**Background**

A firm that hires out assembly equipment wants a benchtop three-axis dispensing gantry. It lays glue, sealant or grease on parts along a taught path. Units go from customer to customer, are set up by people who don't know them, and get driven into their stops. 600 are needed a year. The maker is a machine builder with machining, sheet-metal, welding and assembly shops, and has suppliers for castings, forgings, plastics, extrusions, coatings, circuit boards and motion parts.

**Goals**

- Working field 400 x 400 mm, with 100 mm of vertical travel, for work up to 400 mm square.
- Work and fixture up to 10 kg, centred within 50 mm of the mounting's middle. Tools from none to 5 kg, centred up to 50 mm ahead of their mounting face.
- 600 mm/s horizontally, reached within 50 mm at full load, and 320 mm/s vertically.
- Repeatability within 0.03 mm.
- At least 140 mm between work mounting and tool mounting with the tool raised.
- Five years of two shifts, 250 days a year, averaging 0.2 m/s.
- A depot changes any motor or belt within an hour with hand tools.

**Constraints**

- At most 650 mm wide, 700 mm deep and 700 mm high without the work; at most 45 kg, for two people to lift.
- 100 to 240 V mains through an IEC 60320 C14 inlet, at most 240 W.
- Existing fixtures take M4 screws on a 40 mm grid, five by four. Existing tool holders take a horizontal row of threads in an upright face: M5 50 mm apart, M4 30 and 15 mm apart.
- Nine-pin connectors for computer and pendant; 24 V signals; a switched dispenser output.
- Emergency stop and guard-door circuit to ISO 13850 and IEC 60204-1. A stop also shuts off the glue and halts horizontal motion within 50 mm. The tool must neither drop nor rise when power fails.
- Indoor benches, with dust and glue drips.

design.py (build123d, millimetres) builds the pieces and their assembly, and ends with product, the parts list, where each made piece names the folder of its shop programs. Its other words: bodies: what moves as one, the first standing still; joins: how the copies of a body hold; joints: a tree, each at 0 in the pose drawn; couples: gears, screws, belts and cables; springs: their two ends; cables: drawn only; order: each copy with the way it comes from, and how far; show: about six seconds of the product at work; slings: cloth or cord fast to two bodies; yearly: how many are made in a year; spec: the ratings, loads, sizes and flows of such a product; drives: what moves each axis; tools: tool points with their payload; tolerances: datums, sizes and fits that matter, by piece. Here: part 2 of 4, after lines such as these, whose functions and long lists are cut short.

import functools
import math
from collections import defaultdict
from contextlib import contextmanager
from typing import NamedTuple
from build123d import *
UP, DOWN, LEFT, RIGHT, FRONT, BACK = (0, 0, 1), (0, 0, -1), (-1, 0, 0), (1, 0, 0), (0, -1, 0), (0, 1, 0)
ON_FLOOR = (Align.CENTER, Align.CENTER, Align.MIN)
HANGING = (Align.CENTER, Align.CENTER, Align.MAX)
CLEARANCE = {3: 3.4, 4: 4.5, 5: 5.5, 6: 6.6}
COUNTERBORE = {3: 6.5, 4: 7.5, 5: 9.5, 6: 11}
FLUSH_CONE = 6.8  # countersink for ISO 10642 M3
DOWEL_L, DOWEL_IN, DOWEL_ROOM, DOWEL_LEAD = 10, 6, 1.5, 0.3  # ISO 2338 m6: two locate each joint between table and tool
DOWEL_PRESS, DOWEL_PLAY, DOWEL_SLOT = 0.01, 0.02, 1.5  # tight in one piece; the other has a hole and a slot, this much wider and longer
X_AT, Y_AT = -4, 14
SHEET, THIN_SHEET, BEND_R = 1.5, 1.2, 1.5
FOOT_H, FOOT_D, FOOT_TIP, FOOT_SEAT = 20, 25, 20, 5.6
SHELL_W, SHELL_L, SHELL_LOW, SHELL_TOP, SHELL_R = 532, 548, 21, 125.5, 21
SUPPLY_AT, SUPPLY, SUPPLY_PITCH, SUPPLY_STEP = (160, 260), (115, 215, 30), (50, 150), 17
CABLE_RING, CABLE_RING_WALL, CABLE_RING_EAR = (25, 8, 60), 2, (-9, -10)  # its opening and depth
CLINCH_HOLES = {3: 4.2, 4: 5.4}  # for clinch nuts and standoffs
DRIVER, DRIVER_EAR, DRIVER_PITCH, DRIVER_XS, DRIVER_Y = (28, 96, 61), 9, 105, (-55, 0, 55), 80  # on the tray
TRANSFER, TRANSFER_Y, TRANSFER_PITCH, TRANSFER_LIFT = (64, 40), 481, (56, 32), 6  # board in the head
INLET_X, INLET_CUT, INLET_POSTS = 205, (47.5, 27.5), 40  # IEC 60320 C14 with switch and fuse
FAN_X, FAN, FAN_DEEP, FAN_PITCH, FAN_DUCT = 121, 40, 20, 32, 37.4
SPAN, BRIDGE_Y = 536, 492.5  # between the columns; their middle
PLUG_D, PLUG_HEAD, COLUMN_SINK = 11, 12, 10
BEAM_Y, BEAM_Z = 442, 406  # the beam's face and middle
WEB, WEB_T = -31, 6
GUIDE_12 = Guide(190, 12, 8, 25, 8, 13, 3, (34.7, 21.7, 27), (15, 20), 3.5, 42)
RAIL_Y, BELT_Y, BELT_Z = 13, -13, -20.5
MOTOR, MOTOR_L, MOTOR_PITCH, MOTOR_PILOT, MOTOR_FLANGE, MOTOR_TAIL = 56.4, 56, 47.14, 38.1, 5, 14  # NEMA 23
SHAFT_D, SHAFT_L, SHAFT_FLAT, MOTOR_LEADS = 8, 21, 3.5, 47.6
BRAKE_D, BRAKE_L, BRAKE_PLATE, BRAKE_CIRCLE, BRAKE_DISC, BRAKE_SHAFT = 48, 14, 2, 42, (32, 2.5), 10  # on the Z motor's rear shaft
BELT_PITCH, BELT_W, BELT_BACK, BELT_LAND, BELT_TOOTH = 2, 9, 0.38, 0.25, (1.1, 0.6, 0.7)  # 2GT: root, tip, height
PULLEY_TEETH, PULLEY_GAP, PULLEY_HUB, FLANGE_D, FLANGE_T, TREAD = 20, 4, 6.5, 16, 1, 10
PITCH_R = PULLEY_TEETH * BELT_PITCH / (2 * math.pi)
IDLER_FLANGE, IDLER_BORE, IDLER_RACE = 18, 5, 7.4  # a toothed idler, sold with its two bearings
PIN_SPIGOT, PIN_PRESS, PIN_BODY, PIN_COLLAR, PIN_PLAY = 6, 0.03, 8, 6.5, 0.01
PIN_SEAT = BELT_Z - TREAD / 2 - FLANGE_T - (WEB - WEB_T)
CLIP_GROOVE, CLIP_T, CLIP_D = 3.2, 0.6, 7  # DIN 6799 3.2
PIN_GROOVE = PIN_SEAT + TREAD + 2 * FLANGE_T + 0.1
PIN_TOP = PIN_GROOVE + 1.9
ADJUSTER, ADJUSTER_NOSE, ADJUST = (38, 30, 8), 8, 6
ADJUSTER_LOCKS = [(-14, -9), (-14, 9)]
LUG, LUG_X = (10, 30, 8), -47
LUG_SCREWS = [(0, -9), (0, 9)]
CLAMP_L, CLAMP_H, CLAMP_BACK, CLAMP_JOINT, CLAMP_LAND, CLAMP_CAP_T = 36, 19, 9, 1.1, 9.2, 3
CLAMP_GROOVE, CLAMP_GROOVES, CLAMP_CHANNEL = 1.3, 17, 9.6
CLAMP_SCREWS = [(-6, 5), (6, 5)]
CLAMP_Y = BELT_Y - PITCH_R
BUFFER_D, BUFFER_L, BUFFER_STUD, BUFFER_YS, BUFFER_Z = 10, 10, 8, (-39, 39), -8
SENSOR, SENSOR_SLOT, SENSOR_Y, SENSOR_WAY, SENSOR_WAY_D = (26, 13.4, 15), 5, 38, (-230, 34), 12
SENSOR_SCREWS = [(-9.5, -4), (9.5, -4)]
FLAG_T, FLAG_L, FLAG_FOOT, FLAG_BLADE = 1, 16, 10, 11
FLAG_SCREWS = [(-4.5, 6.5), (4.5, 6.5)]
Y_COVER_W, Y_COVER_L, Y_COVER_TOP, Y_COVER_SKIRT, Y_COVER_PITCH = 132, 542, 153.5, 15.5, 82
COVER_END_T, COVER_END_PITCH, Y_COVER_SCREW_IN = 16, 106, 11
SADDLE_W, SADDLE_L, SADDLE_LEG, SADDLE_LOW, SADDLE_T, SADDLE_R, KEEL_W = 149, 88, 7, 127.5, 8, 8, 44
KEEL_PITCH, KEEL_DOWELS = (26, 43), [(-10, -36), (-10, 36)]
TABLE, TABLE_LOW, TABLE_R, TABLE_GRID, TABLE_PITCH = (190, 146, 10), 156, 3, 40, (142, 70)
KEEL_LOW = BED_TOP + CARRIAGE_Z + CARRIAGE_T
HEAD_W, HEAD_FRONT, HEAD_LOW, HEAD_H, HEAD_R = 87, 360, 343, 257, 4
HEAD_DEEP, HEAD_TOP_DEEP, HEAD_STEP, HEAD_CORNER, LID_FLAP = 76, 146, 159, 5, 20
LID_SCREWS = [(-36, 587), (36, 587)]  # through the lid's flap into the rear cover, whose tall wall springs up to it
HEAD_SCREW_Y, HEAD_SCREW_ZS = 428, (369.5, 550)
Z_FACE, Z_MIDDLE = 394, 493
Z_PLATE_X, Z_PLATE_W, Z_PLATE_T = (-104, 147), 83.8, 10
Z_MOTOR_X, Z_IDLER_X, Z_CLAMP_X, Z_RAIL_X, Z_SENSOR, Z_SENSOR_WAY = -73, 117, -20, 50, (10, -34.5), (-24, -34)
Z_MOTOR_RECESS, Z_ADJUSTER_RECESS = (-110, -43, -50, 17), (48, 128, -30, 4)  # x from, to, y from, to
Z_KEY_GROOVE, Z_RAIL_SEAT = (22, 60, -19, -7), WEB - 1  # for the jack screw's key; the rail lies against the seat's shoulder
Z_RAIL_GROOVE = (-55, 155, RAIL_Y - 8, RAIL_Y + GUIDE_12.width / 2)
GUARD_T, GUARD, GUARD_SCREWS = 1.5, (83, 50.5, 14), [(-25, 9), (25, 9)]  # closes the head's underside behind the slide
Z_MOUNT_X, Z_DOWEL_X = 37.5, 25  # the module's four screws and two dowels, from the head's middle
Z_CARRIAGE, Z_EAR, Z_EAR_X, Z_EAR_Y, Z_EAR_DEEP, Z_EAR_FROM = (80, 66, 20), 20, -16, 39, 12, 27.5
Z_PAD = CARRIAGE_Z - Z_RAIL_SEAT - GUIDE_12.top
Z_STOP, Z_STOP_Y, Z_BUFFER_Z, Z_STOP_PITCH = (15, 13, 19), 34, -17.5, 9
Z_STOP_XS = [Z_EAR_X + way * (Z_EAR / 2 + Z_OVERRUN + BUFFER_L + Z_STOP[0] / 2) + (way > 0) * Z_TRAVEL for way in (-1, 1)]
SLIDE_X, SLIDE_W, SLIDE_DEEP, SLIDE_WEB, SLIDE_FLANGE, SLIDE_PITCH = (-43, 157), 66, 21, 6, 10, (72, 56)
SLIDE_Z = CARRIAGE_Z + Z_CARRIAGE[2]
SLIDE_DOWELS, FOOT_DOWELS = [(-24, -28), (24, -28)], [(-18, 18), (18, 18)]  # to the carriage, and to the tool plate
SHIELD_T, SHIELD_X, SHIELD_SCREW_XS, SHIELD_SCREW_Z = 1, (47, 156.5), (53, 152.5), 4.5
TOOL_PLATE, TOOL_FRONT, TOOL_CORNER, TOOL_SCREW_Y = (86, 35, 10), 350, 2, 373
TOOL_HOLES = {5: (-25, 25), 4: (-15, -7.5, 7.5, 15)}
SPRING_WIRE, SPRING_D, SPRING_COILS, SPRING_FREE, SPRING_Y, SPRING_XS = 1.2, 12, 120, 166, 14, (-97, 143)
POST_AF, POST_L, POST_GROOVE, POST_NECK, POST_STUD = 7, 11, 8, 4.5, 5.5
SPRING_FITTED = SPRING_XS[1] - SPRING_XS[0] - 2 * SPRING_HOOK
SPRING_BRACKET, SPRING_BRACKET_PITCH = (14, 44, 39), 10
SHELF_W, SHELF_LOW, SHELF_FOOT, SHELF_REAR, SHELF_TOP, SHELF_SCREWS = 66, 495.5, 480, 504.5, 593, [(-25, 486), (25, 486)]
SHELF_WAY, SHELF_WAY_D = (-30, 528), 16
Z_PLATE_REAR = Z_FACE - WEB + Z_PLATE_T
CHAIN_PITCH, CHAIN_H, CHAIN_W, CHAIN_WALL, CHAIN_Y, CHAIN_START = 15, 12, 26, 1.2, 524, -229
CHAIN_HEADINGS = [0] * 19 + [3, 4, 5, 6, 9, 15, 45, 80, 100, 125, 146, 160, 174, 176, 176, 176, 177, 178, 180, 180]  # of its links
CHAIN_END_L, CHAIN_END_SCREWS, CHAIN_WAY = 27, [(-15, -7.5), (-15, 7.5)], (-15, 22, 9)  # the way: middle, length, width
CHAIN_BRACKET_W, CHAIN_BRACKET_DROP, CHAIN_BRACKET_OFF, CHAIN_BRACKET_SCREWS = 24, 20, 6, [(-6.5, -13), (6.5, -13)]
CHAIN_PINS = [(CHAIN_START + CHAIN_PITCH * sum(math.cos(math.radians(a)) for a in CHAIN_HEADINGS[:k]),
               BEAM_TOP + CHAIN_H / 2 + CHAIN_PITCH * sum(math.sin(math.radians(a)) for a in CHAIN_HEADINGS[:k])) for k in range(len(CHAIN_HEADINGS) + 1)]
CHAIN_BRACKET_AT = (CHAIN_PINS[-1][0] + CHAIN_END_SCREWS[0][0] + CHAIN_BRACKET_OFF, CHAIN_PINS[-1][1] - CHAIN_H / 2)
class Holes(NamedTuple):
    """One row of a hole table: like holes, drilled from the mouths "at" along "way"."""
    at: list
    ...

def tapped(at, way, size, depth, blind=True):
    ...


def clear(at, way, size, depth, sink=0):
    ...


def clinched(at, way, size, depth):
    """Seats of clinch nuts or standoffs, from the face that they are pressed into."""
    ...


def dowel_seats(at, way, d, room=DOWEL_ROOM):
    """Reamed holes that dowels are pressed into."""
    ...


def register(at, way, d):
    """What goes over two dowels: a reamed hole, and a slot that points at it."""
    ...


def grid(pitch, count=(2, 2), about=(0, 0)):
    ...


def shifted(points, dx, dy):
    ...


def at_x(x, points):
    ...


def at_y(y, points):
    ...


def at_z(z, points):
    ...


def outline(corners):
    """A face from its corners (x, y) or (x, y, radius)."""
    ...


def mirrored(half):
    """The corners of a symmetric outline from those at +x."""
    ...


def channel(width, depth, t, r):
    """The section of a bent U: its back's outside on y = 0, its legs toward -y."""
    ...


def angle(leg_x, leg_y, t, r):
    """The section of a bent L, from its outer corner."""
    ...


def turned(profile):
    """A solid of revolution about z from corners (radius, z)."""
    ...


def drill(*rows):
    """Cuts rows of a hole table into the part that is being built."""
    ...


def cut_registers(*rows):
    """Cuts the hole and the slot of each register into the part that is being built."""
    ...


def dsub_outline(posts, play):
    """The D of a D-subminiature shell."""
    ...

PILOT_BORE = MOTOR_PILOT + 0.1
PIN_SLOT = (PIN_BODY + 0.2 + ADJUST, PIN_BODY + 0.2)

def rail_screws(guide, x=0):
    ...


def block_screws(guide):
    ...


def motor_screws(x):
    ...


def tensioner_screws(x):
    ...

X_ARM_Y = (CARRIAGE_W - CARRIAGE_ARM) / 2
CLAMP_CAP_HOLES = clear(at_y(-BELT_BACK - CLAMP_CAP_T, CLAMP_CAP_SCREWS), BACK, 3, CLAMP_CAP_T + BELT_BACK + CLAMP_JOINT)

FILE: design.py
def make_clamp_cap():
    with BuildPart() as cap:
        with BuildSketch(Plane.XZ.offset(-CLAMP_JOINT)):
            RectangleRounded(CLAMP_L, CLAMP_H, 1)
        extrude(amount=CLAMP_CAP_T + BELT_BACK + CLAMP_JOINT)
        with BuildSketch(Plane.XZ.offset(-CLAMP_JOINT)):
            Rectangle(CLAMP_L, CLAMP_CHANNEL)
        extrude(amount=BELT_BACK + CLAMP_JOINT, mode=Mode.SUBTRACT)
        drill(CLAMP_CAP_HOLES)
    return cap.part


PIN_FOOT = 0.5 - ADJUSTER[2]


def make_idler_pin():
    spigot, journal = (PIN_SPIGOT + PIN_PRESS) / 2, (IDLER_BORE - PIN_PLAY) / 2
    with BuildPart() as pin:
        with BuildSketch(Plane.XZ):
            Polygon((0, PIN_FOOT), (spigot - 0.4, PIN_FOOT), (spigot, PIN_FOOT + 0.4), (spigot, 0), (PIN_BODY / 2, 0), (PIN_BODY / 2, PIN_SEAT - 1),
                    (PIN_COLLAR / 2, PIN_SEAT - 1), (PIN_COLLAR / 2, PIN_SEAT), (journal, PIN_SEAT), (journal, PIN_TOP - 0.3), (journal - 0.3, PIN_TOP), (0, PIN_TOP), align=None)
            with Locations((CLIP_GROOVE / 2, PIN_GROOVE)):
                Rectangle(1, CLIP_T + 0.05, align=Align.MIN, mode=Mode.SUBTRACT)
        revolve(axis=Axis.Z)
    return pin.part


ADJUSTER_BORE = Holes([(0, 0, 0)], DOWN, PIN_SPIGOT, ADJUSTER[2], cone=PIN_SPIGOT + 0.6, ream=True)
ADJUSTER_MIDDLE = ADJUSTER_NOSE - ADJUSTER[0] / 2
LOCK_SINK = 4


def make_adjuster():
    with BuildPart() as adjuster:
        with BuildSketch():
            with Locations((ADJUSTER_MIDDLE, 0)):
                RectangleRounded(*ADJUSTER[:2], 2)
            with Locations(*ADJUSTER_LOCKS):
                SlotCenterToCenter(ADJUST, CLEARANCE[4], mode=Mode.SUBTRACT)
        extrude(amount=-ADJUSTER[2])
        with BuildSketch(Plane.XY.offset(-ADJUSTER[2])):
            with Locations(*ADJUSTER_LOCKS):
                SlotCenterToCenter(ADJUST, COUNTERBORE[4])
        extrude(amount=LOCK_SINK, mode=Mode.SUBTRACT)
        drill(ADJUSTER_BORE)
    return adjuster.part


LUG_HOLES = [clear(at_z(-LUG[2], LUG_SCREWS), UP, 4, LUG[2], sink=LOCK_SINK), tapped([(-LUG[0] / 2, 0, -LUG[2] / 2)], RIGHT, 4, LUG[0], blind=False)]


def make_tension_lug():
    with BuildPart() as lug:
        Box(*LUG, align=HANGING)
        drill(*LUG_HOLES)
    return lug.part


FLAG_HOLES = clear(at_z(-FLAG_T, FLAG_SCREWS), UP, 3, FLAG_T)


def make_home_flag():
    with BuildPart() as flag:
        with BuildSketch(Plane((0, -FLAG_T / 2, 0), x_dir=BACK, z_dir=LEFT)):
            add(outline(angle(FLAG_FOOT + FLAG_T / 2, FLAG_BLADE, FLAG_T, FLAG_T)))
        extrude(amount=FLAG_L / 2, both=True)
        drill(FLAG_HOLES)
    return flag.part


# ======== Table
COVER_END = (Y_COVER_W - 2 * SHEET - 0.4, Y_COVER_TOP - SHEET - SHELL_TOP)
COVER_END_SECTION = mirrored([(COVER_END[0] / 2, 0, 0.5), (COVER_END[0] / 2, COVER_END[1], 2)])
COVER_END_HOLES = [
    clear(at_z(COVER_END[1], grid((COVER_END_PITCH, 0), (2, 1))), DOWN, 4, COVER_END[1], sink=4.5),
    tapped(at_z(COVER_END[1], grid((Y_COVER_PITCH, 0), (2, 1), (0, Y_COVER_SCREW_IN - COVER_END_T / 2))), DOWN, 3, 8)._replace(cone=4),
]
Y_COVER_HOLES = Holes(at_z(0, grid((Y_COVER_PITCH, Y_COVER_L - 2 * Y_COVER_SCREW_IN))), DOWN, 4.8, SHEET, cone=FLUSH_CONE)


def make_y_cover_end():
    with BuildPart() as end:
        with BuildSketch(Plane.XZ):
            add(outline(COVER_END_SECTION))
        extrude(amount=COVER_END_T / 2, both=True)
        drill(*COVER_END_HOLES)
    return end.part


def make_y_cover():
    with BuildPart() as cover:
        with BuildSketch(Plane.XZ):
            add(outline(channel(Y_COVER_W, Y_COVER_SKIRT, SHEET, BEND_R)))
        extrude(amount=Y_COVER_L / 2, both=True)
        drill(Y_COVER_HOLES)
    return cover.part


SADDLE_H, KEEL_H = TABLE_LOW - KEEL_LOW, SADDLE_LOW - KEEL_LOW
SADDLE_SECTION = mirrored([(KEEL_W / 2, 0), (KEEL_W / 2, KEEL_H, 1), (SADDLE_W / 2, KEEL_H, SADDLE_R), (SADDLE_W / 2, SADDLE_H),
                           (SADDLE_W / 2 - SADDLE_LEG, SADDLE_H), (SADDLE_W / 2 - SADDLE_LEG, KEEL_H + SADDLE_T, 3)])
SADDLE_HOLES = [clear(at_z(KEEL_H + SADDLE_T, grid(KEEL_PITCH)), DOWN, 4, KEEL_H + SADDLE_T, sink=4.5), tapped(at_z(SADDLE_H, grid(TABLE_PITCH)), DOWN, 4, 9)]
TABLE_HOLES = [clear(at_z(TABLE[2], grid(TABLE_PITCH)), DOWN, 4, TABLE[2], sink=5.5),
               tapped(at_z(TABLE[2], grid((TABLE_GRID, TABLE_GRID), (5, 4))), DOWN, 4, TABLE[2], blind=False)]
TABLE_DOWELS = grid(TABLE_PITCH, (2, 1))
KEEL_REGISTER, SADDLE_SEATS, TABLE_REGISTER = register(at_z(0, KEEL_DOWELS), UP, 4), dowel_seats(at_z(SADDLE_H, TABLE_DOWELS), DOWN, 3), register(at_z(0, TABLE_DOWELS), UP, 3)


def make_saddle():
    with BuildPart() as saddle:
        with BuildSketch(Plane.XZ):
            add(outline(SADDLE_SECTION))
        extrude(amount=SADDLE_L / 2, both=True)
        drill(*SADDLE_HOLES, SADDLE_SEATS)
        cut_registers(KEEL_REGISTER)
    return saddle.part


def make_table():
    with BuildPart() as table:
        with BuildSketch():
            RectangleRounded(*TABLE[:2], TABLE_R)
        extrude(amount=TABLE[2])
        drill(*TABLE_HOLES)
        cut_registers(TABLE_REGISTER)
    return table.part


# ======== Head
Z_BACK = WEB - Z_PLATE_T
RECESS_R, Z_PLATE_R = 5, 3
Z_STOP_SCREWS = grid((Z_STOP_PITCH, 0), (2, 1), (0, -2.5))
Z_MOUNT_HOLES = clear(at_z(WEB, grid((2 * X_ARM_Y, 2 * Z_MOUNT_X), about=(Z_MIDDLE - BEAM_Z, 0))), DOWN, 4, Z_PLATE_T)
Z_STOP_MOUNT_HOLES = clear(at_z(Z_BACK, [p for x in Z_STOP_XS for p in shifted(Z_STOP_SCREWS, x, Z_STOP_Y)]), UP, 3, Z_PLATE_T, sink=3.5)
Z_PLATE_HOLES = [
    Z_MOUNT_HOLES, Z_STOP_MOUNT_HOLES,
    tapped(at_z(WEB, shifted(SENSOR_SCREWS, *Z_SENSOR) + [(Z_MIDDLE - z, x) for x, z in SHELF_SCREWS + shifted(GUARD_SCREWS, 0, HEAD_LOW)]), DOWN, 3, Z_PLATE_T, blind=False),
    tapped(at_z(WEB, motor_screws(Z_MOTOR_X)[:3] + tensioner_screws(Z_IDLER_X) + grid((0, SPRING_BRACKET_PITCH), (1, 2), (SPRING_XS[0], 0))), DOWN, 4, WEB_T, blind=False),
    Holes(at_z(WEB, [Z_SENSOR_WAY]), DOWN, SENSOR_WAY_D, Z_PLATE_T),
    tapped(at_z(Z_RAIL_SEAT, rail_screws(GUIDE_12, Z_RAIL_X)), DOWN, 3, Z_RAIL_SEAT - Z_BACK, blind=False),
    tapped(at_z(Z_RAIL_SEAT, motor_screws(Z_MOTOR_X)[3:]), DOWN, 4, Z_RAIL_SEAT - WEB + WEB_T, blind=False),
    *[tapped([(Z_MIDDLE - z, way * Z_PLATE_W / 2, Z_FACE - HEAD_SCREW_Y) for z in HEAD_SCREW_ZS], (0, -way, 0), 3, 6) for way in (-1, 1)],
]
Z_PLATE_REGISTER = register(at_z(Z_BACK, grid((2 * X_ARM_Y, 0), (2, 1), (Z_MIDDLE - BEAM_Z, Z_DOWEL_X))), UP, 3)


def recess(x0, x1, y0, y1):
    return [(x0, y0, RECESS_R), (x1, y0, RECESS_R), (x1, y1, RECESS_R), (x0, y1, RECESS_R)]


def make_z_back_plate():
    with BuildPart() as plate:
        with BuildSketch(Plane.XY.offset(WEB)):
            with Locations((sum(Z_PLATE_X) / 2, 0)):
                RectangleRounded(Z_PLATE_X[1] - Z_PLATE_X[0], Z_PLATE_W, Z_PLATE_R)
            with Locations((Z_MOTOR_X, BELT_Y)):
                Circle(PILOT_BORE / 2, mode=Mode.SUBTRACT)
            with Locations((Z_IDLER_X, BELT_Y)):
                SlotOverall(*PIN_SLOT, mode=Mode.SUBTRACT)
        extrude(amount=-Z_PLATE_T)
        with BuildSketch(Plane.XY.offset(Z_BACK)):
            for room in (Z_MOTOR_RECESS, Z_ADJUSTER_RECESS, Z_KEY_GROOVE):
                add(outline(recess(*room)))
        extrude(amount=Z_PLATE_T - WEB_T, mode=Mode.SUBTRACT)
        with BuildSketch(Plane.XY.offset(Z_RAIL_SEAT)):
            add(outline(recess(*Z_RAIL_GROOVE)))
        extrude(amount=WEB - Z_RAIL_SEAT, mode=Mode.SUBTRACT)
        drill(*Z_PLATE_HOLES)
        cut_registers(Z_PLATE_REGISTER)
    return plate.part


Z_EAR_EDGES = (Z_EAR_X - Z_EAR / 2, Z_EAR_X + Z_EAR / 2)
Z_PAD_EDGES = (RAIL_Y - GUIDE_12.block[2] / 2, RAIL_Y + GUIDE_12.block[2] / 2)


def eared(near, far):
    """Corners of the Z carriage or its pad, with the ear that meets the buffers."""
    x = Z_CARRIAGE[0] / 2
    return [(-x, near), (x, near), (x, far), (Z_EAR_EDGES[1], far, 3.5), (Z_EAR_EDGES[1], Z_EAR_Y, 0.5), (Z_EAR_EDGES[0], Z_EAR_Y, 0.5), (Z_EAR_EDGES[0], far, 3.5), (-x, far)]


Z_CARRIAGE_HOLES = [
    clear(at_z(Z_CARRIAGE[2], block_screws(GUIDE_12)), DOWN, 3, Z_CARRIAGE[2] + Z_PAD, sink=6),
    clear(at_z(Z_CARRIAGE[2], shifted(CLAMP_SCREWS, Z_CLAMP_X, CLAMP_Y)), DOWN, 3, Z_CARRIAGE[2], sink=5),
    tapped(at_z(Z_CARRIAGE[2], grid(SLIDE_PITCH)), DOWN, 4, 11),
    tapped(at_z(0, shifted(FLAG_SCREWS, *Z_SENSOR)), UP, 3, 6),
]
Z_CARRIAGE_SEATS = dowel_seats(at_z(Z_CARRIAGE[2], SLIDE_DOWELS), DOWN, 4)


def make_z_carriage():
    with BuildPart() as carriage:
        with BuildSketch():
            add(outline(eared(-Z_CARRIAGE[1] / 2, Z_CARRIAGE[1] / 2)))
        extrude(amount=Z_CARRIAGE[2])
        with BuildSketch():
            add(outline(eared(*Z_PAD_EDGES)))
        extrude(amount=-Z_EAR_DEEP)
        with Locations((0, Z_EAR_FROM, -Z_PAD)):
            Box(*Z_CARRIAGE, align=(Align.CENTER, Align.MAX, Align.MAX), mode=Mode.SUBTRACT)
        drill(*Z_CARRIAGE_HOLES, Z_CARRIAGE_SEATS)
    return carriage.part


Z_STOP_HOLES = [tapped(at_z(0, Z_STOP_SCREWS), UP, 3, 6.5), tapped([(Z_STOP[0] / 2, 0, Z_BUFFER_Z - WEB)], LEFT, 4, Z_STOP[0], blind=False)]


def make_z_stop():
    with BuildPart() as stop:
        Box(*Z_STOP, align=ON_FLOOR)
        drill(*Z_STOP_HOLES)
    return stop.part


SLIDE_SECTION = mirrored([(SLIDE_W / 2, SLIDE_DEEP, 2), (SLIDE_W / 2, 0), (SLIDE_W / 2 - SLIDE_FLANGE, 0), (SLIDE_W / 2 - SLIDE_FLANGE, SLIDE_DEEP - SLIDE_WEB, 2)])
TOOL_SCREW_XS = (-SLIDE_PITCH[1] / 2, SLIDE_PITCH[1] / 2)
SLIDE_HOLES = [
    clear(at_z(SLIDE_DEEP, grid(SLIDE_PITCH)), DOWN, 4, SLIDE_DEEP, sink=5),
    tapped(at_z(SLIDE_DEEP, grid((0, 2 * SPRING_Y), (1, 2), (SPRING_XS[1], 0))), DOWN, 4, SLIDE_WEB, blind=False),
    tapped([(SLIDE_X[1], y, Z_FACE - TOOL_SCREW_Y - SLIDE_Z) for y in TOOL_SCREW_XS], LEFT, 5, 13),
    *[tapped([(x, way * SLIDE_W / 2, SHIELD_SCREW_Z) for x in SHIELD_SCREW_XS], (0, -way, 0), 3, 6) for way in (-1, 1)],
]
SLIDE_REGISTER, SLIDE_SEATS = register(at_z(0, SLIDE_DOWELS), UP, 4), dowel_seats(at_x(SLIDE_X[1], FOOT_DOWELS), LEFT, 3)
SHIELD_HOLES = [clear([(x, way * (SLIDE_W / 2 + SHIELD_T), SHIELD_SCREW_Z) for x in SHIELD_SCREW_XS], (0, -way, 0), 3, SHIELD_T) for way in (-1, 1)]


def make_z_slide():
    with BuildPart() as slide:
        with BuildSketch(Plane.YZ.offset(SLIDE_X[0])):
            add(outline(SLIDE_SECTION))
        extrude(amount=SLIDE_X[1] - SLIDE_X[0])
        drill(*SLIDE_HOLES, SLIDE_SEATS)
        cut_registers(SLIDE_REGISTER)
    return slide.part


def make_slide_shield():
    with BuildPart() as shield:
        with BuildSketch(Plane.YZ.offset(SHIELD_X[0])):
            with Locations((0, SLIDE_DEEP + SHIELD_T)):
                add(outline(channel(SLIDE_W + 2 * SHIELD_T, SLIDE_DEEP + SHIELD_T, SHIELD_T, BEND_R)))
        extrude(amount=SHIELD_X[1] - SHIELD_X[0])
        drill(*SHIELD_HOLES)
    return shield.part


TOOL_OUTLINE = mirrored([(TOOL_PLATE[0] / 2 - TOOL_CORNER, 0), (TOOL_PLATE[0] / 2, TOOL_CORNER), (TOOL_PLATE[0] / 2, TOOL_PLATE[1] - TOOL_CORNER), (TOOL_PLATE[0] / 2 - TOOL_CORNER, TOOL_PLATE[1])])
TOOL_PLATE_HOLES = [
    clear([(x, TOOL_SCREW_Y - TOOL_FRONT, 0) for x in TOOL_SCREW_XS], UP, 5, TOOL_PLATE[2], sink=5.5),
    *[tapped([(x, 0, TOOL_PLATE[2] / 2) for x in xs], BACK, size, 10)._replace(cone=size + 1) for size, xs in TOOL_HOLES.items()],
]
TOOL_REGISTER = register([(y, Z_FACE - SLIDE_Z - z - TOOL_FRONT, TOOL_PLATE[2]) for y, z in FOOT_DOWELS], DOWN, 3)


def make_tool_plate():
    with BuildPart() as plate:
        with BuildSketch():
            add(outline(TOOL_OUTLINE))
        extrude(amount=TOOL_PLATE[2])
        drill(*TOOL_PLATE_HOLES)
        cut_registers(TOOL_REGISTER)
    return plate.part


SPRING_BRACKET_HOLES = [
    clear(at_z(SPRING_BRACKET[2], grid((0, SPRING_BRACKET_PITCH), (1, 2))), DOWN, 4, SPRING_BRACKET[2], sink=4.5),
    tapped(at_z(SPRING_BRACKET[2], grid((0, 2 * SPRING_Y), (1, 2))), DOWN, 4, 7),
]


def make_spring_bracket():
    with BuildPart() as bracket:
        Box(*SPRING_BRACKET, align=ON_FLOOR)
        drill(*SPRING_BRACKET_HOLES)
    return bracket.part


POST_GROOVE_W, POST_RELIEF = 2, (3, 1.5)  # the relief: diameter, length


def make_spring_post():
    with BuildPart() as post:
        with BuildSketch():
            RegularPolygon(POST_AF / 2, 6, major_radius=False)
        extrude(amount=POST_L)
        with BuildSketch(Plane.XY.offset(POST_GROOVE)):
            Circle(POST_AF)
            Circle(POST_NECK / 2, mode=Mode.SUBTRACT)
        extrude(amount=POST_GROOVE_W / 2, both=True, mode=Mode.SUBTRACT)
        with BuildSketch(Plane.XZ):
            Polygon((0, 0), (POST_RELIEF[0] / 2, 0), (POST_RELIEF[0] / 2, -POST_RELIEF[1]), (2, -POST_RELIEF[1]), (2, 0.5 - POST_STUD), (1.5, -POST_STUD), (0, -POST_STUD), align=None)
        revolve(axis=Axis.Z)
    return post.part


def make_z_spring():
    with BuildPart() as spring:
        with BuildSketch():
            Circle(SPRING_D / 2)
            Circle(SPRING_D / 2 - SPRING_WIRE, mode=Mode.SUBTRACT)
        extrude(amount=SPRING_FITTED)
    return spring.part


HEAD_COVER_HOLES = [clear([(way * HEAD_W / 2, HEAD_SCREW_Y - HEAD_FRONT, z - HEAD_LOW) for z in HEAD_SCREW_ZS], (-way, 0, 0), 3, THIN_SHEET) for way in (-1, 1)]


def make_head_cover():  # a U so deep clears no punch, so its left cheek is welded on
    with BuildPart() as cover:
        with BuildSketch():
            add(outline([(x, -y, *r) for x, y, *r in channel(HEAD_W, HEAD_TOP_DEEP, THIN_SHEET, HEAD_R - THIN_SHEET)]))
        extrude(amount=HEAD_H)
        with BuildSketch(Plane.YZ):
            add(outline([(0, 0), (HEAD_DEEP, 0, 2), (HEAD_DEEP, HEAD_STEP), (HEAD_TOP_DEEP, HEAD_STEP, 2), (HEAD_TOP_DEEP, HEAD_H, HEAD_CORNER), (0, HEAD_H)]))
        extrude(amount=HEAD_W, both=True, mode=Mode.INTERSECT)
        with Locations((0, HEAD_DEEP, 0)):
            Box(HEAD_W, HEAD_TOP_DEEP, HEAD_H, align=(Align.MAX, Align.MIN, Align.MIN), mode=Mode.SUBTRACT)
        drill(*HEAD_COVER_HOLES)
    return cover.part


def make_head_cheek():
    with BuildPart() as cheek:
        with BuildSketch(Plane.YZ):
            add(outline([(HEAD_DEEP, HEAD_STEP), (HEAD_TOP_DEEP, HEAD_STEP, 2), (HEAD_TOP_DEEP, HEAD_H, HEAD_CORNER), (HEAD_DEEP, HEAD_H)]))
        extrude(amount=THIN_SHEET)
    return cheek.part


LID_HOLES = Holes(at_y(0, shifted(LID_SCREWS, 0, -HEAD_LOW - HEAD_H)), FRONT, 4, THIN_SHEET)


def make_head_lid():  # welded into the cover; the ground seam is left square
    half, length = HEAD_W / 2 - THIN_SHEET, HEAD_TOP_DEEP - THIN_SHEET
    with BuildPart() as lid:
        with BuildSketch(Plane((0, 0, 0), x_dir=FRONT, z_dir=RIGHT)):
            add(outline(angle(length, LID_FLAP, THIN_SHEET, HEAD_CORNER - THIN_SHEET)))
        extrude(amount=half, both=True)
        fillet(lid.edges().filter_by(Axis.Z).group_by(Axis.Y)[0], HEAD_R - THIN_SHEET)
        drill(LID_HOLES)
    return lid.part


GUARD_HOLES = clear(at_y(0, GUARD_SCREWS), FRONT, 3, GUARD_T)


def make_head_guard():
    with BuildPart() as guard:
        with BuildSketch(Plane((0, 0, 0), x_dir=FRONT, z_dir=LEFT)):
            add(outline(angle(*GUARD[1:], GUARD_T, GUARD_T)))
        extrude(amount=GUARD[0] / 2, both=True)
        drill(GUARD_HOLES)
    return guard.part


# The rear cover's origin lies on the back plate, at the underside of its shelf.
SHELF_DEEP = SHELF_REAR - Z_PLATE_REAR
SHELF_FOOT_HOLES = clear(at_y(SHEET, shifted(SHELF_SCREWS, 0, -SHELF_LOW)), FRONT, 3, SHEET)
SHELF_STANDOFFS = clinched(at_z(0, grid(TRANSFER_PITCH, about=(0, TRANSFER_Y - Z_PLATE_REAR))), UP, 3, SHEET)

SHELF_NUTS = clinched(at_y(SHELF_DEEP - SHEET, shifted(shifted(CHAIN_BRACKET_SCREWS, CHAIN_BRACKET_AT[0] - X_AT, CHAIN_BRACKET_AT[1]) + LID_SCREWS, 0, -SHELF_LOW)), BACK, 3, SHEET)


def make_head_rear_cover():
    foot, top, wide, outer = SHELF_FOOT - SHELF_LOW, SHELF_TOP - SHELF_LOW, HEAD_LOW + HEAD_STEP - SHELF_LOW, BEND_R + SHEET
    with BuildPart() as cover:
        with BuildSketch(Plane.YZ):
            add(outline([(0, foot), (SHEET, foot), (SHEET, 0, BEND_R), (SHELF_DEEP, 0, outer), (SHELF_DEEP, top), (SHELF_DEEP - SHEET, top),
                         (SHELF_DEEP - SHEET, SHEET, BEND_R), (0, SHEET, outer)]))
        extrude(amount=SHELF_W / 2, both=True)
        with BuildSketch(Plane.XZ.offset(-SHELF_DEEP)):
            with Locations((0, (wide + top) / 2)):
                RectangleRounded(Z_PLATE_W - 0.6, top - wide, 2)
        extrude(amount=SHEET)
        drill(SHELF_FOOT_HOLES, SHELF_STANDOFFS, SHELF_NUTS, Holes(at_y(SHELF_DEEP, shifted([SHELF_WAY], 0, -SHELF_LOW)), FRONT, SHELF_WAY_D, SHEET))
    return cover.part


CHAIN_BRACKET_HOLES = clear(at_y(SHEET, CHAIN_BRACKET_SCREWS), FRONT, 3, SHEET)
CHAIN_BRACKET_NUTS = clinched([(-CHAIN_BRACKET_OFF, CHAIN_Y + y - SHELF_REAR, -SHEET) for _, y in CHAIN_END_SCREWS], UP, 3, SHEET)


def make_chain_bracket():
    with BuildPart() as bracket:
        with BuildSketch(Plane((0, 0, 0), x_dir=BACK, z_dir=LEFT)):
            add(outline(angle(CHAIN_Y + CHAIN_W / 2 - SHELF_REAR, CHAIN_BRACKET_DROP, SHEET, BEND_R)))
        extrude(amount=CHAIN_BRACKET_W / 2, both=True)
        drill(CHAIN_BRACKET_HOLES, CHAIN_BRACKET_NUTS)
    return bracket.part


# ======== Bought parts
HEADS = {  # diameter, height and key of each size
    "ISO4762": {3: (5.5, 3, 2.5), 4: (7, 4, 3), 5: (8.5, 5, 4), 6: (10, 6, 5)},
    "ISO7045": {3: (5.6, 2.4, 3), 4: (8, 3.1, 4.4), 5: (9.5, 3.7, 4.9)},
    "ISO7380": {5: (9.5, 2.75, 3)},
    "ISO10642": {3: (6.72, 0, 2)},
    "ISO4026": {3: (3, 0, 1.5)},
    "TAPPING": {2.9: (5.5, 2.4, 3)},
}


def make_screw(standard, d, length):
    across, high, key = HEADS[standard][d]
    r, head, crossed = d / 2, across / 2, standard in ("ISO7045", "TAPPING")
    crown = {"ISO4762": [(r, 0), (head, 0), (head, 0.9 * high), (head - 0.1 * high, high)], "ISO10642": [(r, r - head), (head, 0)], "ISO4026": [(r, 0)]}.get(
        standard, [(r, 0), (head, 0), (head, high * (0.6 if crossed else 0.3), high / 4), (0.55 * head, high)])
    with BuildPart() as screw:
        add(turned([(0, -length), (0.77 * r, -length), (r, 0.24 * r - length), *crown, (0, high)]))
        with BuildSketch(Plane.XY.offset(high)):
            if crossed:
                Rectangle(key, key / 4)
                Rectangle(key / 4, key)
            else:
                RegularPolygon(key / 2, 6, major_radius=False)
        extrude(amount=-0.4 * d, mode=Mode.SUBTRACT)
    return screw.part


def make_ring(bore, outside, high):
    with BuildPart() as ring:
        with BuildSketch():
            Circle(outside / 2)
            Circle(bore / 2, mode=Mode.SUBTRACT)
        extrude(amount=high)
    return ring.part


def make_dowel(d):
    r, lead = (d + DOWEL_PRESS) / 2, d / 10
    return turned([(0, 0), (r - lead, 0), (r, lead), (r, DOWEL_L - lead), (r - lead, DOWEL_L), (0, DOWEL_L)])


PANEL_NUT_H = 3


def make_panel_nut(thread):
    with BuildPart() as nut:
        with BuildSketch():
            RegularPolygon((thread + 3) / 2, 6, major_radius=False)
            Circle(thread / 2, mode=Mode.SUBTRACT)
        extrude(amount=-PANEL_NUT_H)
    return nut.part


def make_clinch_nut(d):
    shank, (across, high) = CLINCH_HOLES[d] / 2, {3: (6.3, 1.5), 4: (7.9, 2)}[d]
    return turned([(d / 2, -0.9), (shank, -0.9), (shank, 0), (across / 2, 0), (across / 2, high), (d / 2, high)])


def make_lock_nut(d):  # ISO 10511
    flats, steel, high = {3: (5.5, 2.4, 4), 4: (7, 3.2, 5)}[d]
    with BuildPart() as nut:
        with BuildSketch():
            RegularPolygon(flats / 2, 6, major_radius=False)
        extrude(amount=steel)
        Cylinder(0.45 * flats, high, align=ON_FLOOR)
        Hole(d / 2)
    return nut.part


CABLE_RING_HOLE = clear(at_z(CABLE_RING_WALL, [CABLE_RING_EAR]), DOWN, 4, CABLE_RING_WALL)


def make_cable_ring():
    wide, deep, high = CABLE_RING
    with BuildPart() as ring:
        with BuildSketch(Plane.XZ):
            with Locations((0, CABLE_RING_WALL + high / 2)):
                RectangleRounded(wide + 2 * CABLE_RING_WALL, high + 2 * CABLE_RING_WALL, 1)
                RectangleRounded(wide, high, 2, mode=Mode.SUBTRACT)
        extrude(amount=deep / 2, both=True)
        with BuildSketch():
            with Locations(CABLE_RING_EAR):
                RectangleRounded(9, 14, 1)
        extrude(amount=CABLE_RING_WALL)
        drill(CABLE_RING_HOLE)
    return ring.part


def make_clip():
    with BuildPart() as clip:
        add(make_ring(CLIP_GROOVE, CLIP_D, CLIP_T))
        with BuildSketch():
            Polygon((0, -1.35), (CLIP_D / 2, -1.6), (CLIP_D / 2, 1.6), (0, 1.35), align=None)
        extrude(amount=CLIP_T, mode=Mode.SUBTRACT)
    return clip.part


def make_foot():
    return turned([(2.65, 0), (FOOT_D / 2, 0), (FOOT_TIP / 2, -FOOT_H, 1.5), (5.5, -FOOT_H), (5.5, -FOOT_SEAT), (2.65, -FOOT_SEAT)])


def make_hole_plug():
    return turned([(0, 0.8), (PLUG_HEAD / 2, 0.8, 0.6), (PLUG_HEAD / 2, 0), (PLUG_D / 2 + 0.15, 0), (PLUG_D / 2 + 0.15, -3), (PLUG_D / 2 - 0.3, -3.5), (PLUG_D / 2 - 1, -3.5), (PLUG_D / 2 - 1, -0.4), (0, -0.4)])


def make_grommet(hole, bore, wall, rim=2.5):
    lip = hole / 2 + rim
    return turned([(bore / 2, 2, 0.8), (lip, 2, 1), (lip, 0), (hole / 2, 0), (hole / 2, -wall), (lip, -wall), (lip, -wall - 2, 1), (bore / 2, -wall - 2, 0.8)])


def make_buffer():
    return turned([(0, BUFFER_L), (BUFFER_D / 2, BUFFER_L, 1), (BUFFER_D / 2, 0), (2, 0), (2, -BUFFER_STUD), (0, -BUFFER_STUD)])


ROTOR_D, MOTOR_GAP, MOTOR_SOCKET = 32, 0.2, (6, 16, 9)
STACK = MOTOR_L - MOTOR_FLANGE - MOTOR_TAIL
MOTOR_HOLES = Holes(at_z(-MOTOR_FLANGE, grid((MOTOR_PITCH, MOTOR_PITCH))), UP, 5.1, MOTOR_FLANGE)
MOTOR_PLUG = (MOTOR / 2 + MOTOR_SOCKET[0], 0, -MOTOR_LEADS)
BRAKE_SCREWS = [tuple(Vector(0, BRAKE_CIRCLE / 2).rotate(Axis.Z, 120 * k))[:2] for k in range(3)]
BRAKE_THREADS = tapped(at_z(-MOTOR_L, BRAKE_SCREWS), UP, 3, 7)
BRAKE_HOLES = clear(at_z(-MOTOR_L - BRAKE_L, BRAKE_SCREWS), UP, 3, BRAKE_L, sink=BRAKE_L - BRAKE_PLATE)
BRAKE_LEAD = (0, -BRAKE_D / 2 - 2, -MOTOR_L - 8)


def motor_section(bore):
    """The square of stack and rear cap, its corners cut away for the screws."""
    with BuildSketch() as section:
        Rectangle(MOTOR, MOTOR)
        with GridLocations(MOTOR, MOTOR, 2, 2):
            RectangleRounded(2 * (MOTOR - MOTOR_PITCH), 2 * (MOTOR - MOTOR_PITCH), 4.5, mode=Mode.SUBTRACT)
        Circle(bore / 2, mode=Mode.SUBTRACT)
    return section.sketch


def make_motor_flange():
    with BuildPart() as flange:
        with BuildSketch():
            RectangleRounded(MOTOR, MOTOR, 4)
        extrude(amount=-MOTOR_FLANGE)
        Cylinder(MOTOR_PILOT / 2, 1.6, align=ON_FLOOR)
        Hole((SHAFT_D + 0.1) / 2)
        drill(MOTOR_HOLES)
    return flange.part


def make_motor_stator(braked=False):
    stack, cap = motor_section(ROTOR_D + 2 * MOTOR_GAP), motor_section(SHAFT_D + 0.1)
    with BuildPart() as stator:
        extrude(Pos(0, 0, -MOTOR_FLANGE) * stack, amount=-STACK)
        extrude(Pos(0, 0, -MOTOR_L) * cap, amount=MOTOR_TAIL)
        with Locations(MOTOR_PLUG):
            Box(*MOTOR_SOCKET, align=(Align.MAX, Align.CENTER, Align.CENTER))
        if braked:
            drill(BRAKE_THREADS)
    return stator.part


def make_motor_rotor(braked=False):
    r, front, rear, tail = SHAFT_D / 2, -MOTOR_FLANGE - MOTOR_GAP, MOTOR_TAIL - MOTOR_L + MOTOR_GAP, -MOTOR_L - (BRAKE_SHAFT if braked else -2)
    with BuildPart() as rotor:
        add(turned([(0, SHAFT_L), (r - 0.4, SHAFT_L), (r, SHAFT_L - 0.4), (r, front), (ROTOR_D / 2, front), (ROTOR_D / 2, rear), (r, rear), (r, tail + 0.4), (r - 0.4, tail), (0, tail)]))
        with Locations((0, 0, PULLEY_GAP)), PolarLocations(SHAFT_FLAT, 2, angular_range=180):
            Box(1, SHAFT_D, SHAFT_L, align=(Align.MIN, Align.CENTER, Align.MIN), mode=Mode.SUBTRACT)
        if braked:
            with Locations((SHAFT_FLAT, 0, -MOTOR_L - 1)):
                Box(1, SHAFT_D, BRAKE_SHAFT, align=(Align.MIN, Align.CENTER, Align.MAX), mode=Mode.SUBTRACT)
    return rotor.part


def make_brake():
    """Springs clamp the disc between plate and armature until the coil pulls the armature off."""
    r, bore, room = BRAKE_D / 2, SHAFT_D / 2 + 2, BRAKE_DISC[0] / 2 + 0.3
    plate, armature, back = (-MOTOR_L - z for z in (BRAKE_PLATE, BRAKE_PLATE + BRAKE_DISC[1] + 0.1, BRAKE_L))
    with BuildPart() as brake:
        add(turned([(bore, -MOTOR_L), (r, -MOTOR_L), (r, back, 0.5), (bore, back), (bore, armature), (room, armature), (room, plate), (bore, plate)]))
        with Locations(BRAKE_LEAD):
            Box(9, 3, 5, align=(Align.CENTER, Align.MIN, Align.CENTER))
        drill(BRAKE_HOLES)
    return brake.part


def make_brake_disc():
    with BuildPart() as disc:
        with BuildSketch(Plane.XY.offset(-MOTOR_L - BRAKE_PLATE - 0.05)):
            Circle(BRAKE_DISC[0] / 2)
            Circle(SHAFT_D / 2 + 0.01, mode=Mode.SUBTRACT)
            with Locations((SHAFT_FLAT + 0.01, 0)):
                Rectangle(1, SHAFT_D, align=(Align.MIN, Align.CENTER))
        extrude(amount=-BRAKE_DISC[1])
    return disc.part


SET_SCREW_L = 4
PULLEY_THREADS = [tapped([(x * FLANGE_D / 2, y * FLANGE_D / 2, PULLEY_HUB / 2)], (-x, -y, 0), 3, FLANGE_D / 2 - SHAFT_FLAT, blind=False) for x, y in ((1, 0), (0, 1))]


def toothed_wheel(flange, hub):
    """A 2GT tread between two flanges, on a hub."""
    root, tip, high = BELT_TOOTH
    r, tread = PITCH_R - BELT_LAND, hub + FLANGE_T
    with BuildPart() as wheel:
        Cylinder(flange / 2, tread, align=ON_FLOOR)
        with BuildSketch(Plane.XY.offset(tread)):
            Circle(r - 0.01)
            with PolarLocations(r, PULLEY_TEETH):
                Polygon((0, -root / 2 - 0.1), (0, root / 2 + 0.1), (-high - 0.05, tip / 2 + 0.1), (-high - 0.05, -tip / 2 - 0.1), align=None, mode=Mode.SUBTRACT)
        extrude(amount=TREAD)
        with Locations((0, 0, tread + TREAD)):
            Cylinder(flange / 2, FLANGE_T, align=ON_FLOOR)
    return wheel.part


def make_pulley():
    with BuildPart() as pulley:
        add(toothed_wheel(FLANGE_D, PULLEY_HUB))
        Hole(SHAFT_D / 2)
        drill(*PULLEY_THREADS)
    return pulley.part


def make_idler():
    with BuildPart() as idler:
        add(toothed_wheel(IDLER_FLANGE, 0))
        Hole((IDLER_RACE + 0.1) / 2)
    return idler.part


def make_belt(span):
    """From the pulley at the origin round the idler at x = span."""
    root, tip, high = BELT_TOOTH
    wrap = math.pi * PITCH_R

    def spot(along, inward):
        back, s = divmod(along % (2 * (span + wrap)), span + wrap)
        turn, r = max(s - span, 0) / PITCH_R, PITCH_R - inward
        x, y = min(s, span) + r * math.sin(turn), -r * math.cos(turn)
        return (span - x, -y) if back else (x, y)

    tooth = [(-root / 2, BELT_LAND), (-tip / 2, BELT_LAND + high), (tip / 2, BELT_LAND + high), (root / 2, BELT_LAND)]
    teeth = Wire.make_polygon([spot(k * BELT_PITCH + u, v) for k in range(round(2 * (span + wrap) / BELT_PITCH)) for u, v in tooth])
    with BuildLine() as back:
        r = PITCH_R + BELT_BACK
        Line((0, -r), (span, -r))
        ThreePointArc((span, -r), (span + r, 0), (span, r))
        Line((span, r), (0, r))
        ThreePointArc((0, r), (-r, 0), (0, -r))
    with BuildPart() as belt:
        extrude(Face(back.wire(), [teeth]), amount=BELT_W, dir=UP)
    return belt.part


def rail_section(guide, play=0):
    w, h = guide.width / 2 + play, guide.height
    return outline(mirrored([(w, 0), (w, 0.45 * h), (w - 1.1, 0.58 * h), (w - 1.1, 0.68 * h), (w, 0.8 * h), (w, h + play, 0.5)]))


def rail_holes(guide):
    return Holes(at_z(guide.height, shifted(rail_screws(guide), 0, -RAIL_Y)), DOWN, 3.5, guide.height, sink=(6, 4.5))


def block_threads(guide):
    return tapped(at_z(guide.top, grid(guide.bolts)), DOWN, 3, guide.bolt_deep, blind=False)


def make_rail(guide):
    with BuildPart() as rail:
        with BuildSketch(Plane.YZ):
            add(rail_section(guide))
        extrude(amount=guide.length / 2, both=True)
        drill(rail_holes(guide))
    return rail.part


def make_guide_block(guide):
    over_caps, steel, width = guide.block
    with BuildPart() as block:
        with Locations((0, 0, guide.gap)):
            Box(steel, width, guide.top - guide.gap, align=ON_FLOOR)
            Box(over_caps, width - 1, guide.top - guide.gap - 0.6, align=ON_FLOOR)
        with BuildSketch(Plane.YZ):
            add(rail_section(guide, 0.03))
        extrude(amount=over_caps, both=True, mode=Mode.SUBTRACT)
        drill(block_threads(guide))
    return block.part


SENSOR_BASE, SENSOR_TOWER, SENSOR_FLOOR = 3, 7, 6
SENSOR_HOLES = Holes(at_z(SENSOR_BASE, SENSOR_SCREWS), DOWN, 3.2, SENSOR_BASE)
SENSOR_LEAD = (-SENSOR_TOWER / 2, 2, 5)


def make_home_switch():
    with BuildPart() as switch:
        Box(*SENSOR[:2], SENSOR_BASE, align=ON_FLOOR)
        Box(SENSOR_TOWER, *SENSOR[1:], align=ON_FLOOR)
        with Locations((0, 0, SENSOR_FLOOR)):
            Box(SENSOR_TOWER, SENSOR_SLOT, SENSOR[2], align=ON_FLOOR, mode=Mode.SUBTRACT)
        drill(SENSOR_HOLES)
    return switch.part


def make_home_lamp():
    with BuildPart() as lamp:
        with Locations((SENSOR_TOWER, 4, SENSOR_BASE)):
            Cylinder(1.5, 2, align=ON_FLOOR)
    return lamp.part


CHAIN_PIN_D, CHAIN_BAR, CHAIN_FLOOR, CHAIN_SEAM = 4, 9, 1.5, 0.5
CHAIN_END_HOLES = clear(at_z(CHAIN_FLOOR - CHAIN_H / 2, CHAIN_END_SCREWS), DOWN, 3, CHAIN_FLOOR)


TONGUE, TONGUE_TOP, TONGUE_END = (8.5, 9.5, 1.5), -3, -0.5  # in each end bracket, for the tie that takes the cables' pull
CHAIN_TIE_W, CHAIN_TIE_X, CHAIN_TIE_OPEN = 2.5, -3.2, 6.75


def make_chain_tie():
    with BuildPart() as tie:
        with BuildSketch(Plane.YZ.offset(CHAIN_TIE_X)):
            with Locations((0, TONGUE_TOP - TONGUE[2] + CHAIN_TIE_OPEN / 2)):
                RectangleRounded(TONGUE[1] + 2, CHAIN_TIE_OPEN + 2, 1)
                Rectangle(TONGUE[1], CHAIN_TIE_OPEN, mode=Mode.SUBTRACT)
        extrude(amount=CHAIN_TIE_W / 2, both=True)
    return tie.part


def make_drag_chain():
    hinges = [Location(pin, heading) for pin, heading in zip(CHAIN_PINS, CHAIN_HEADINGS)]
    links = [hinge * Pos(CHAIN_PITCH / 2, 0) for hinge in hinges]
    with BuildSketch() as seam:  # where one link's round end laps over the next, and round its pin
        Circle(CHAIN_H / 2 + 0.2 + CHAIN_SEAM)
        Circle(CHAIN_H / 2 + 0.2, mode=Mode.SUBTRACT)
        Rectangle(CHAIN_H, 2 * CHAIN_H, align=(Align.MAX, Align.CENTER), mode=Mode.INTERSECT)
        Circle(CHAIN_PIN_D / 2 + CHAIN_SEAM / 2)
        Circle(CHAIN_PIN_D / 2 - CHAIN_SEAM / 2, mode=Mode.SUBTRACT)
    with BuildPart() as chain:
        with BuildSketch(Plane.XZ):
            with Locations(*links):
                Rectangle(CHAIN_PITCH, CHAIN_H)
            with Locations(*CHAIN_PINS):
                Circle(CHAIN_H / 2 - 0.3)
            with Locations(CHAIN_PINS[0], CHAIN_PINS[-1]):
                Circle(CHAIN_PIN_D / 2, mode=Mode.SUBTRACT)
        extrude(amount=CHAIN_W / 2, both=True)
        Box(2 * SPAN, CHAIN_W - 2 * CHAIN_WALL, 2 * SPAN, align=ON_FLOOR, mode=Mode.SUBTRACT)
        with BuildSketch(Plane.XZ):
            with Locations(*links), GridLocations(0, CHAIN_H - CHAIN_WALL, 1, 2):
                Rectangle(CHAIN_BAR, CHAIN_WALL)
        extrude(amount=CHAIN_W / 2 - CHAIN_WALL, both=True)
        for way in (-1, 1):
            with BuildSketch(Plane.XZ.offset(way * CHAIN_W / 2)):
                with Locations(*hinges[1:]):
                    add(seam.sketch)
            extrude(amount=-way * CHAIN_SEAM, mode=Mode.SUBTRACT)
    return chain.part


def make_chain_end():
    h = CHAIN_H / 2
    with BuildPart() as end:
        with BuildSketch(Plane.XZ):
            add(outline([(-CHAIN_END_L, -h), (h, -h, h - 0.1), (h, h, h - 0.1), (-h, h), (-CHAIN_END_L, 3 - h)]))
        extrude(amount=CHAIN_W / 2 + CHAIN_WALL, both=True)
        with BuildSketch(Plane.XZ):
            Polygon((-CHAIN_END_L, CHAIN_FLOOR - h), (-h - 0.5, CHAIN_FLOOR - h), (-h - 0.5, -h), (h, -h), (h, h), (-CHAIN_END_L, h), align=None)
        extrude(amount=CHAIN_W / 2, both=True, mode=Mode.SUBTRACT)
        for way in (-1, 1):
            with BuildSketch(Plane.XZ.offset(way * CHAIN_W / 2)):
                Circle(CHAIN_PIN_D / 2)
            extrude(amount=-way * CHAIN_WALL)
        with BuildSketch():
            with Locations((CHAIN_WAY[0], 0)):
                SlotOverall(*CHAIN_WAY[1:])
        extrude(amount=-h, mode=Mode.SUBTRACT)
        with Locations((TONGUE_END, 0, TONGUE_TOP)):
            Box(*TONGUE, align=(Align.MAX, Align.CENTER, Align.MAX))
        with Locations((TONGUE_END - TONGUE[0], 0, TONGUE_TOP)):
            Box(2.5, CHAIN_W, TONGUE[2], align=(Align.MIN, Align.CENTER, Align.MAX))
        drill(CHAIN_END_HOLES)
    return end.part


SUPPLY_THREADS = tapped(at_z(0, grid(SUPPLY_PITCH)), UP, 4, 5, blind=False)
SUPPLY_DECK, TERMINAL_PITCH, TERMINAL_H = 7, 9.5, 12


def make_supply():
    with BuildPart() as supply:
        Box(*SUPPLY, align=ON_FLOOR)
        with Locations((0, SUPPLY[1] / 2, SUPPLY_DECK)):
            Box(SUPPLY[0] - 3, 2 * SUPPLY_STEP, SUPPLY[2], align=ON_FLOOR, mode=Mode.SUBTRACT)
        with BuildSketch(Plane.XY.offset(SUPPLY[2])):
            with Locations((0, -SUPPLY_STEP / 2)), GridLocations(34, 12, 3, 15):
                Rectangle(28, 4)
        extrude(amount=-1, mode=Mode.SUBTRACT)
        drill(SUPPLY_THREADS)
    return supply.part


def make_supply_terminals():
    with BuildPart() as terminals:
        with Locations((0, (SUPPLY[1] - SUPPLY_STEP) / 2, SUPPLY_DECK)):
            Box(9 * TERMINAL_PITCH + 2, SUPPLY_STEP - 3, TERMINAL_H, align=ON_FLOOR)
            with Locations((0, 2, TERMINAL_H)), GridLocations(TERMINAL_PITCH, 0, 9, 1):
                Box(TERMINAL_PITCH - 1.5, SUPPLY_STEP - 3, 4, align=HANGING, mode=Mode.SUBTRACT)
    return terminals.part


DRIVER_BASE, DRIVER_PLUG_H, DRIVER_PLUGS = 3, 10, {"signal": (-28, 30), "power": (8, 11), "motor": (30, 21)}  # middle, length
DRIVER_HOLES = clear(at_z(DRIVER_BASE, grid((0, DRIVER_PITCH), (1, 2))), DOWN, 3, DRIVER_BASE)


def make_driver():
    with BuildPart() as driver:
        Box(DRIVER[0], DRIVER[1] + 2 * DRIVER_EAR, DRIVER_BASE, align=ON_FLOOR)
        Box(*DRIVER, align=ON_FLOOR)
        with BuildSketch(Plane.XZ):
            with Locations((-DRIVER[0] / 2, DRIVER[2] / 2 + 1)), GridLocations(0, 7, 1, 8):
                Rectangle(12, 4.5)
        extrude(amount=DRIVER[1] / 2, both=True, mode=Mode.SUBTRACT)
        drill(DRIVER_HOLES)
    return driver.part


def make_driver_terminals():
    with BuildPart() as terminals:
        with Locations((0, 0, DRIVER[2])):
            Box(12, DRIVER[1] - 6, 2, align=ON_FLOOR)
            for y, length in DRIVER_PLUGS.values():
                with Locations((0, y)):
                    Box(10, length, DRIVER_PLUG_H, align=ON_FLOOR)
    return terminals.part


RING_T, RING_L, RING_SLEEVE, TOOTHED_WASHER = 0.75, 17, 4.3, (4.3, 8, 0.5)


def make_ring_terminal():
    with BuildPart() as terminal:
        with BuildSketch():
            Circle(4)
            Rectangle(RING_L / 2, 3, align=(Align.MIN, Align.CENTER))
            Circle(2.15, mode=Mode.SUBTRACT)
        extrude(amount=RING_T)
        with BuildSketch(Plane.YZ.offset(RING_L)):
            with Locations((0, RING_SLEEVE / 2 + 0.05)):
                Circle(RING_SLEEVE / 2)
        extrude(amount=-10)
    return terminal.part


INLET_FLANGE, INLET_DEEP, INLET_TABS, INLET_TAB_PITCH = (31, 51.5, 3), 24, 8, 13
INLET_HOLES = Holes(at_z(INLET_FLANGE[2], grid((INLET_POSTS, 0), (2, 1))), DOWN, CLEARANCE[3], INLET_FLANGE[2], cone=FLUSH_CONE)


def make_inlet():
    with BuildPart() as inlet:
        with BuildSketch():
            RectangleRounded(*INLET_FLANGE[:2], 2)
            SlotCenterToCenter(INLET_POSTS, 10)
        extrude(amount=INLET_FLANGE[2])
        with BuildSketch():
            RectangleRounded(INLET_CUT[1] - 0.4, INLET_CUT[0] - 0.4, 2)
        extrude(amount=-INLET_DEEP)
        with BuildSketch(Plane.XY.offset(INLET_FLANGE[2])):  # the C14 mouth round its three pins
            add(outline(mirrored([(7, -22), (12, -17), (12, -6)])))
            with Locations((-7, -12), (7, -12), (0, -16)):
                Rectangle(2, 4, mode=Mode.SUBTRACT)
        extrude(amount=-15, mode=Mode.SUBTRACT)
        with Locations((0, 0, INLET_FLANGE[2])):  # fuse drawer
            Box(24, 8, 0.6, align=ON_FLOOR)
        with Locations((0, 0, -INLET_DEEP)), GridLocations(0, INLET_TAB_PITCH, 1, 3):
            Box(4.8, 0.8, INLET_TABS, align=HANGING)
        drill(INLET_HOLES)
    return inlet.part


def make_inlet_rocker():
    with BuildPart() as rocker:
        with BuildSketch(Plane.XZ.offset(-14)):
            Polygon((-8, INLET_FLANGE[2]), (8, INLET_FLANGE[2]), (8, 7), (0, 4.5), (-8, 4), align=None)
        extrude(amount=5.5, both=True)
    return rocker.part


BOOT_WALL, BOOT_FROM, BOOT_TO = 1, 8, 46


def make_inlet_boot():
    body = (INLET_CUT[1] - 0.4, INLET_CUT[0] - 0.4)
    with BuildPart() as boot:
        with BuildSketch(Plane.XY.offset(-BOOT_FROM)):
            RectangleRounded(body[0] + 2 * BOOT_WALL, body[1] + 2 * BOOT_WALL, 2 + BOOT_WALL)
        extrude(amount=BOOT_FROM - BOOT_TO)
        with BuildSketch():
            RectangleRounded(*body, 2)
        extrude(amount=BOOT_WALL - BOOT_TO, mode=Mode.SUBTRACT)
        with GridLocations(0, INLET_TAB_PITCH, 1, 3):
            Hole(2)
    return boot.part


TIE_W, TIE_T = 3.6, 1


def make_cable_tie():
    around = [side - 0.4 + 2 * BOOT_WALL - 0.4 for side in INLET_CUT[::-1]]  # drawn tight into the boot
    with BuildPart() as tie:
        with BuildSketch():
            RectangleRounded(around[0] + 2 * TIE_T, around[1] + 2 * TIE_T, 2 + BOOT_WALL + TIE_T)
            with Locations((around[0] / 2, 0)):
                Rectangle(4.5, 6, align=(Align.MIN, Align.CENTER))
            RectangleRounded(*around, 2 + BOOT_WALL, mode=Mode.SUBTRACT)
        extrude(amount=TIE_W / 2, both=True)
    return tie.part


FAN_HUB, FAN_STRUT = 22, 2.5
FAN_HOLES = Holes(at_z(0, grid((FAN_PITCH, FAN_PITCH))), UP, 3.5, FAN_DEEP)


def make_fan_frame():
    with BuildPart() as frame:
        with BuildSketch():
            RectangleRounded(FAN, FAN, 3)
            Circle(FAN_DUCT / 2, mode=Mode.SUBTRACT)
        extrude(amount=FAN_DEEP)
        with BuildSketch():
            Circle(FAN_HUB / 2)
            with PolarLocations(FAN_DUCT / 2 - 4, 3):
                Rectangle(9, FAN_STRUT)
        extrude(amount=FAN_STRUT)
        drill(FAN_HOLES)
    return frame.part


def make_fan_rotor():
    with BuildPart() as rotor:
        with Locations((0, 0, FAN_STRUT)):
            Cylinder(FAN_HUB / 2, FAN_DEEP - FAN_STRUT - 1, align=ON_FLOOR)
        with Locations((0, 0, (FAN_DEEP + FAN_STRUT) / 2)), PolarLocations(13.5, 7):
            Box(7.5, 1, 14, rotation=(40, 0, 0))
    return rotor.part


FILTER, FILTER_R, FILTER_BASE, FILTER_WALL, FILTER_H, FILTER_FOAM = 42, 3, 2, 1.2, 9, 4  # outside the fan's grille; the foam lies in the cover
FILTER_HOLES = clear(at_z(FILTER_BASE, grid((FAN_PITCH, FAN_PITCH))), DOWN, 3, FILTER_BASE)


def make_fan_filter_frame():
    with BuildPart() as frame:
        with BuildSketch():
            RectangleRounded(FILTER, FILTER, FILTER_R)
            Circle(FAN_DUCT / 2, mode=Mode.SUBTRACT)
        extrude(amount=FILTER_BASE)
        drill(FILTER_HOLES)
    return frame.part


def make_fan_filter_cover():
    with BuildPart() as cover:
        with BuildSketch():
            RectangleRounded(FILTER + 2 * FILTER_WALL, FILTER + 2 * FILTER_WALL, FILTER_R + FILTER_WALL)
        extrude(amount=FILTER_H)
        with BuildSketch():
            RectangleRounded(FILTER, FILTER, FILTER_R)
        extrude(amount=FILTER_H - FILTER_FOAM, mode=Mode.SUBTRACT)
        with BuildSketch(Plane.XY.offset(FILTER_H)):
            with GridLocations(0, 6, 1, 6):
                Rectangle(34, 3)
        extrude(amount=-1, mode=Mode.SUBTRACT)
    return cover.part


DSUB_SHELL, DSUB_FLANGE, DSUB_NUT, DSUB_BACK, DSUB_PITCH, POST_HEX = 6, 2, 4, 7, (2.77, 2.84), 4.75
DSUB_MATED = 6.5  # IEC 60807-3: between the flanges of a mated pair, so a post is this less the wall


def dsub_threads(posts):
    return tapped(at_z(0, grid((posts, 0), (2, 1))), DOWN, 3, DSUB_NUT, blind=False)


def make_dsub_shell(posts):
    with BuildPart() as shell:
        with BuildSketch():
            RectangleRounded(posts + 6, 12.5, 1)
        extrude(amount=-DSUB_FLANGE)
        with GridLocations(posts, 0, 2, 1):
            Cylinder(2.5, DSUB_NUT, align=HANGING)
        with BuildSketch():
            add(outline(dsub_outline(posts, 0.4)))
        extrude(amount=DSUB_SHELL)
        with BuildSketch():
            add(outline(dsub_outline(posts, 0)))
        extrude(amount=DSUB_SHELL, both=True, mode=Mode.SUBTRACT)
        drill(dsub_threads(posts))
    return shell.part


def make_dsub_insert(posts, count, male):
    contacts = grid((DSUB_PITCH[0], 0), (count // 2 + 1, 1), (0, DSUB_PITCH[1] / 2)) + grid((DSUB_PITCH[0], 0), (count // 2, 1), (0, -DSUB_PITCH[1] / 2))
    with BuildPart() as insert:
        with BuildSketch(Plane.XY.offset(-DSUB_BACK)):
            add(outline(dsub_outline(posts, 0)))
        extrude(amount=DSUB_BACK + (1 if male else DSUB_SHELL))
        with BuildSketch(Plane.XY.offset(1)):
            with Locations(*contacts):
                Circle(0.5 if male else 0.8)
        extrude(amount=DSUB_SHELL - male, mode=Mode.ADD if male else Mode.SUBTRACT)
    return insert.part


POST_THREAD = 5.5


def make_jack_post(wall):
    high = DSUB_MATED - wall
    with BuildPart() as post:
        with BuildSketch():
            RegularPolygon(POST_HEX / 2, 6, major_radius=False)
        extrude(amount=high)
        Cylinder(1.5, POST_THREAD, align=HANGING)
        with Locations((0, 0, high)):
            Hole(1.2, high - 0.8)
    return post.part


SOCKET_DEEP = 12
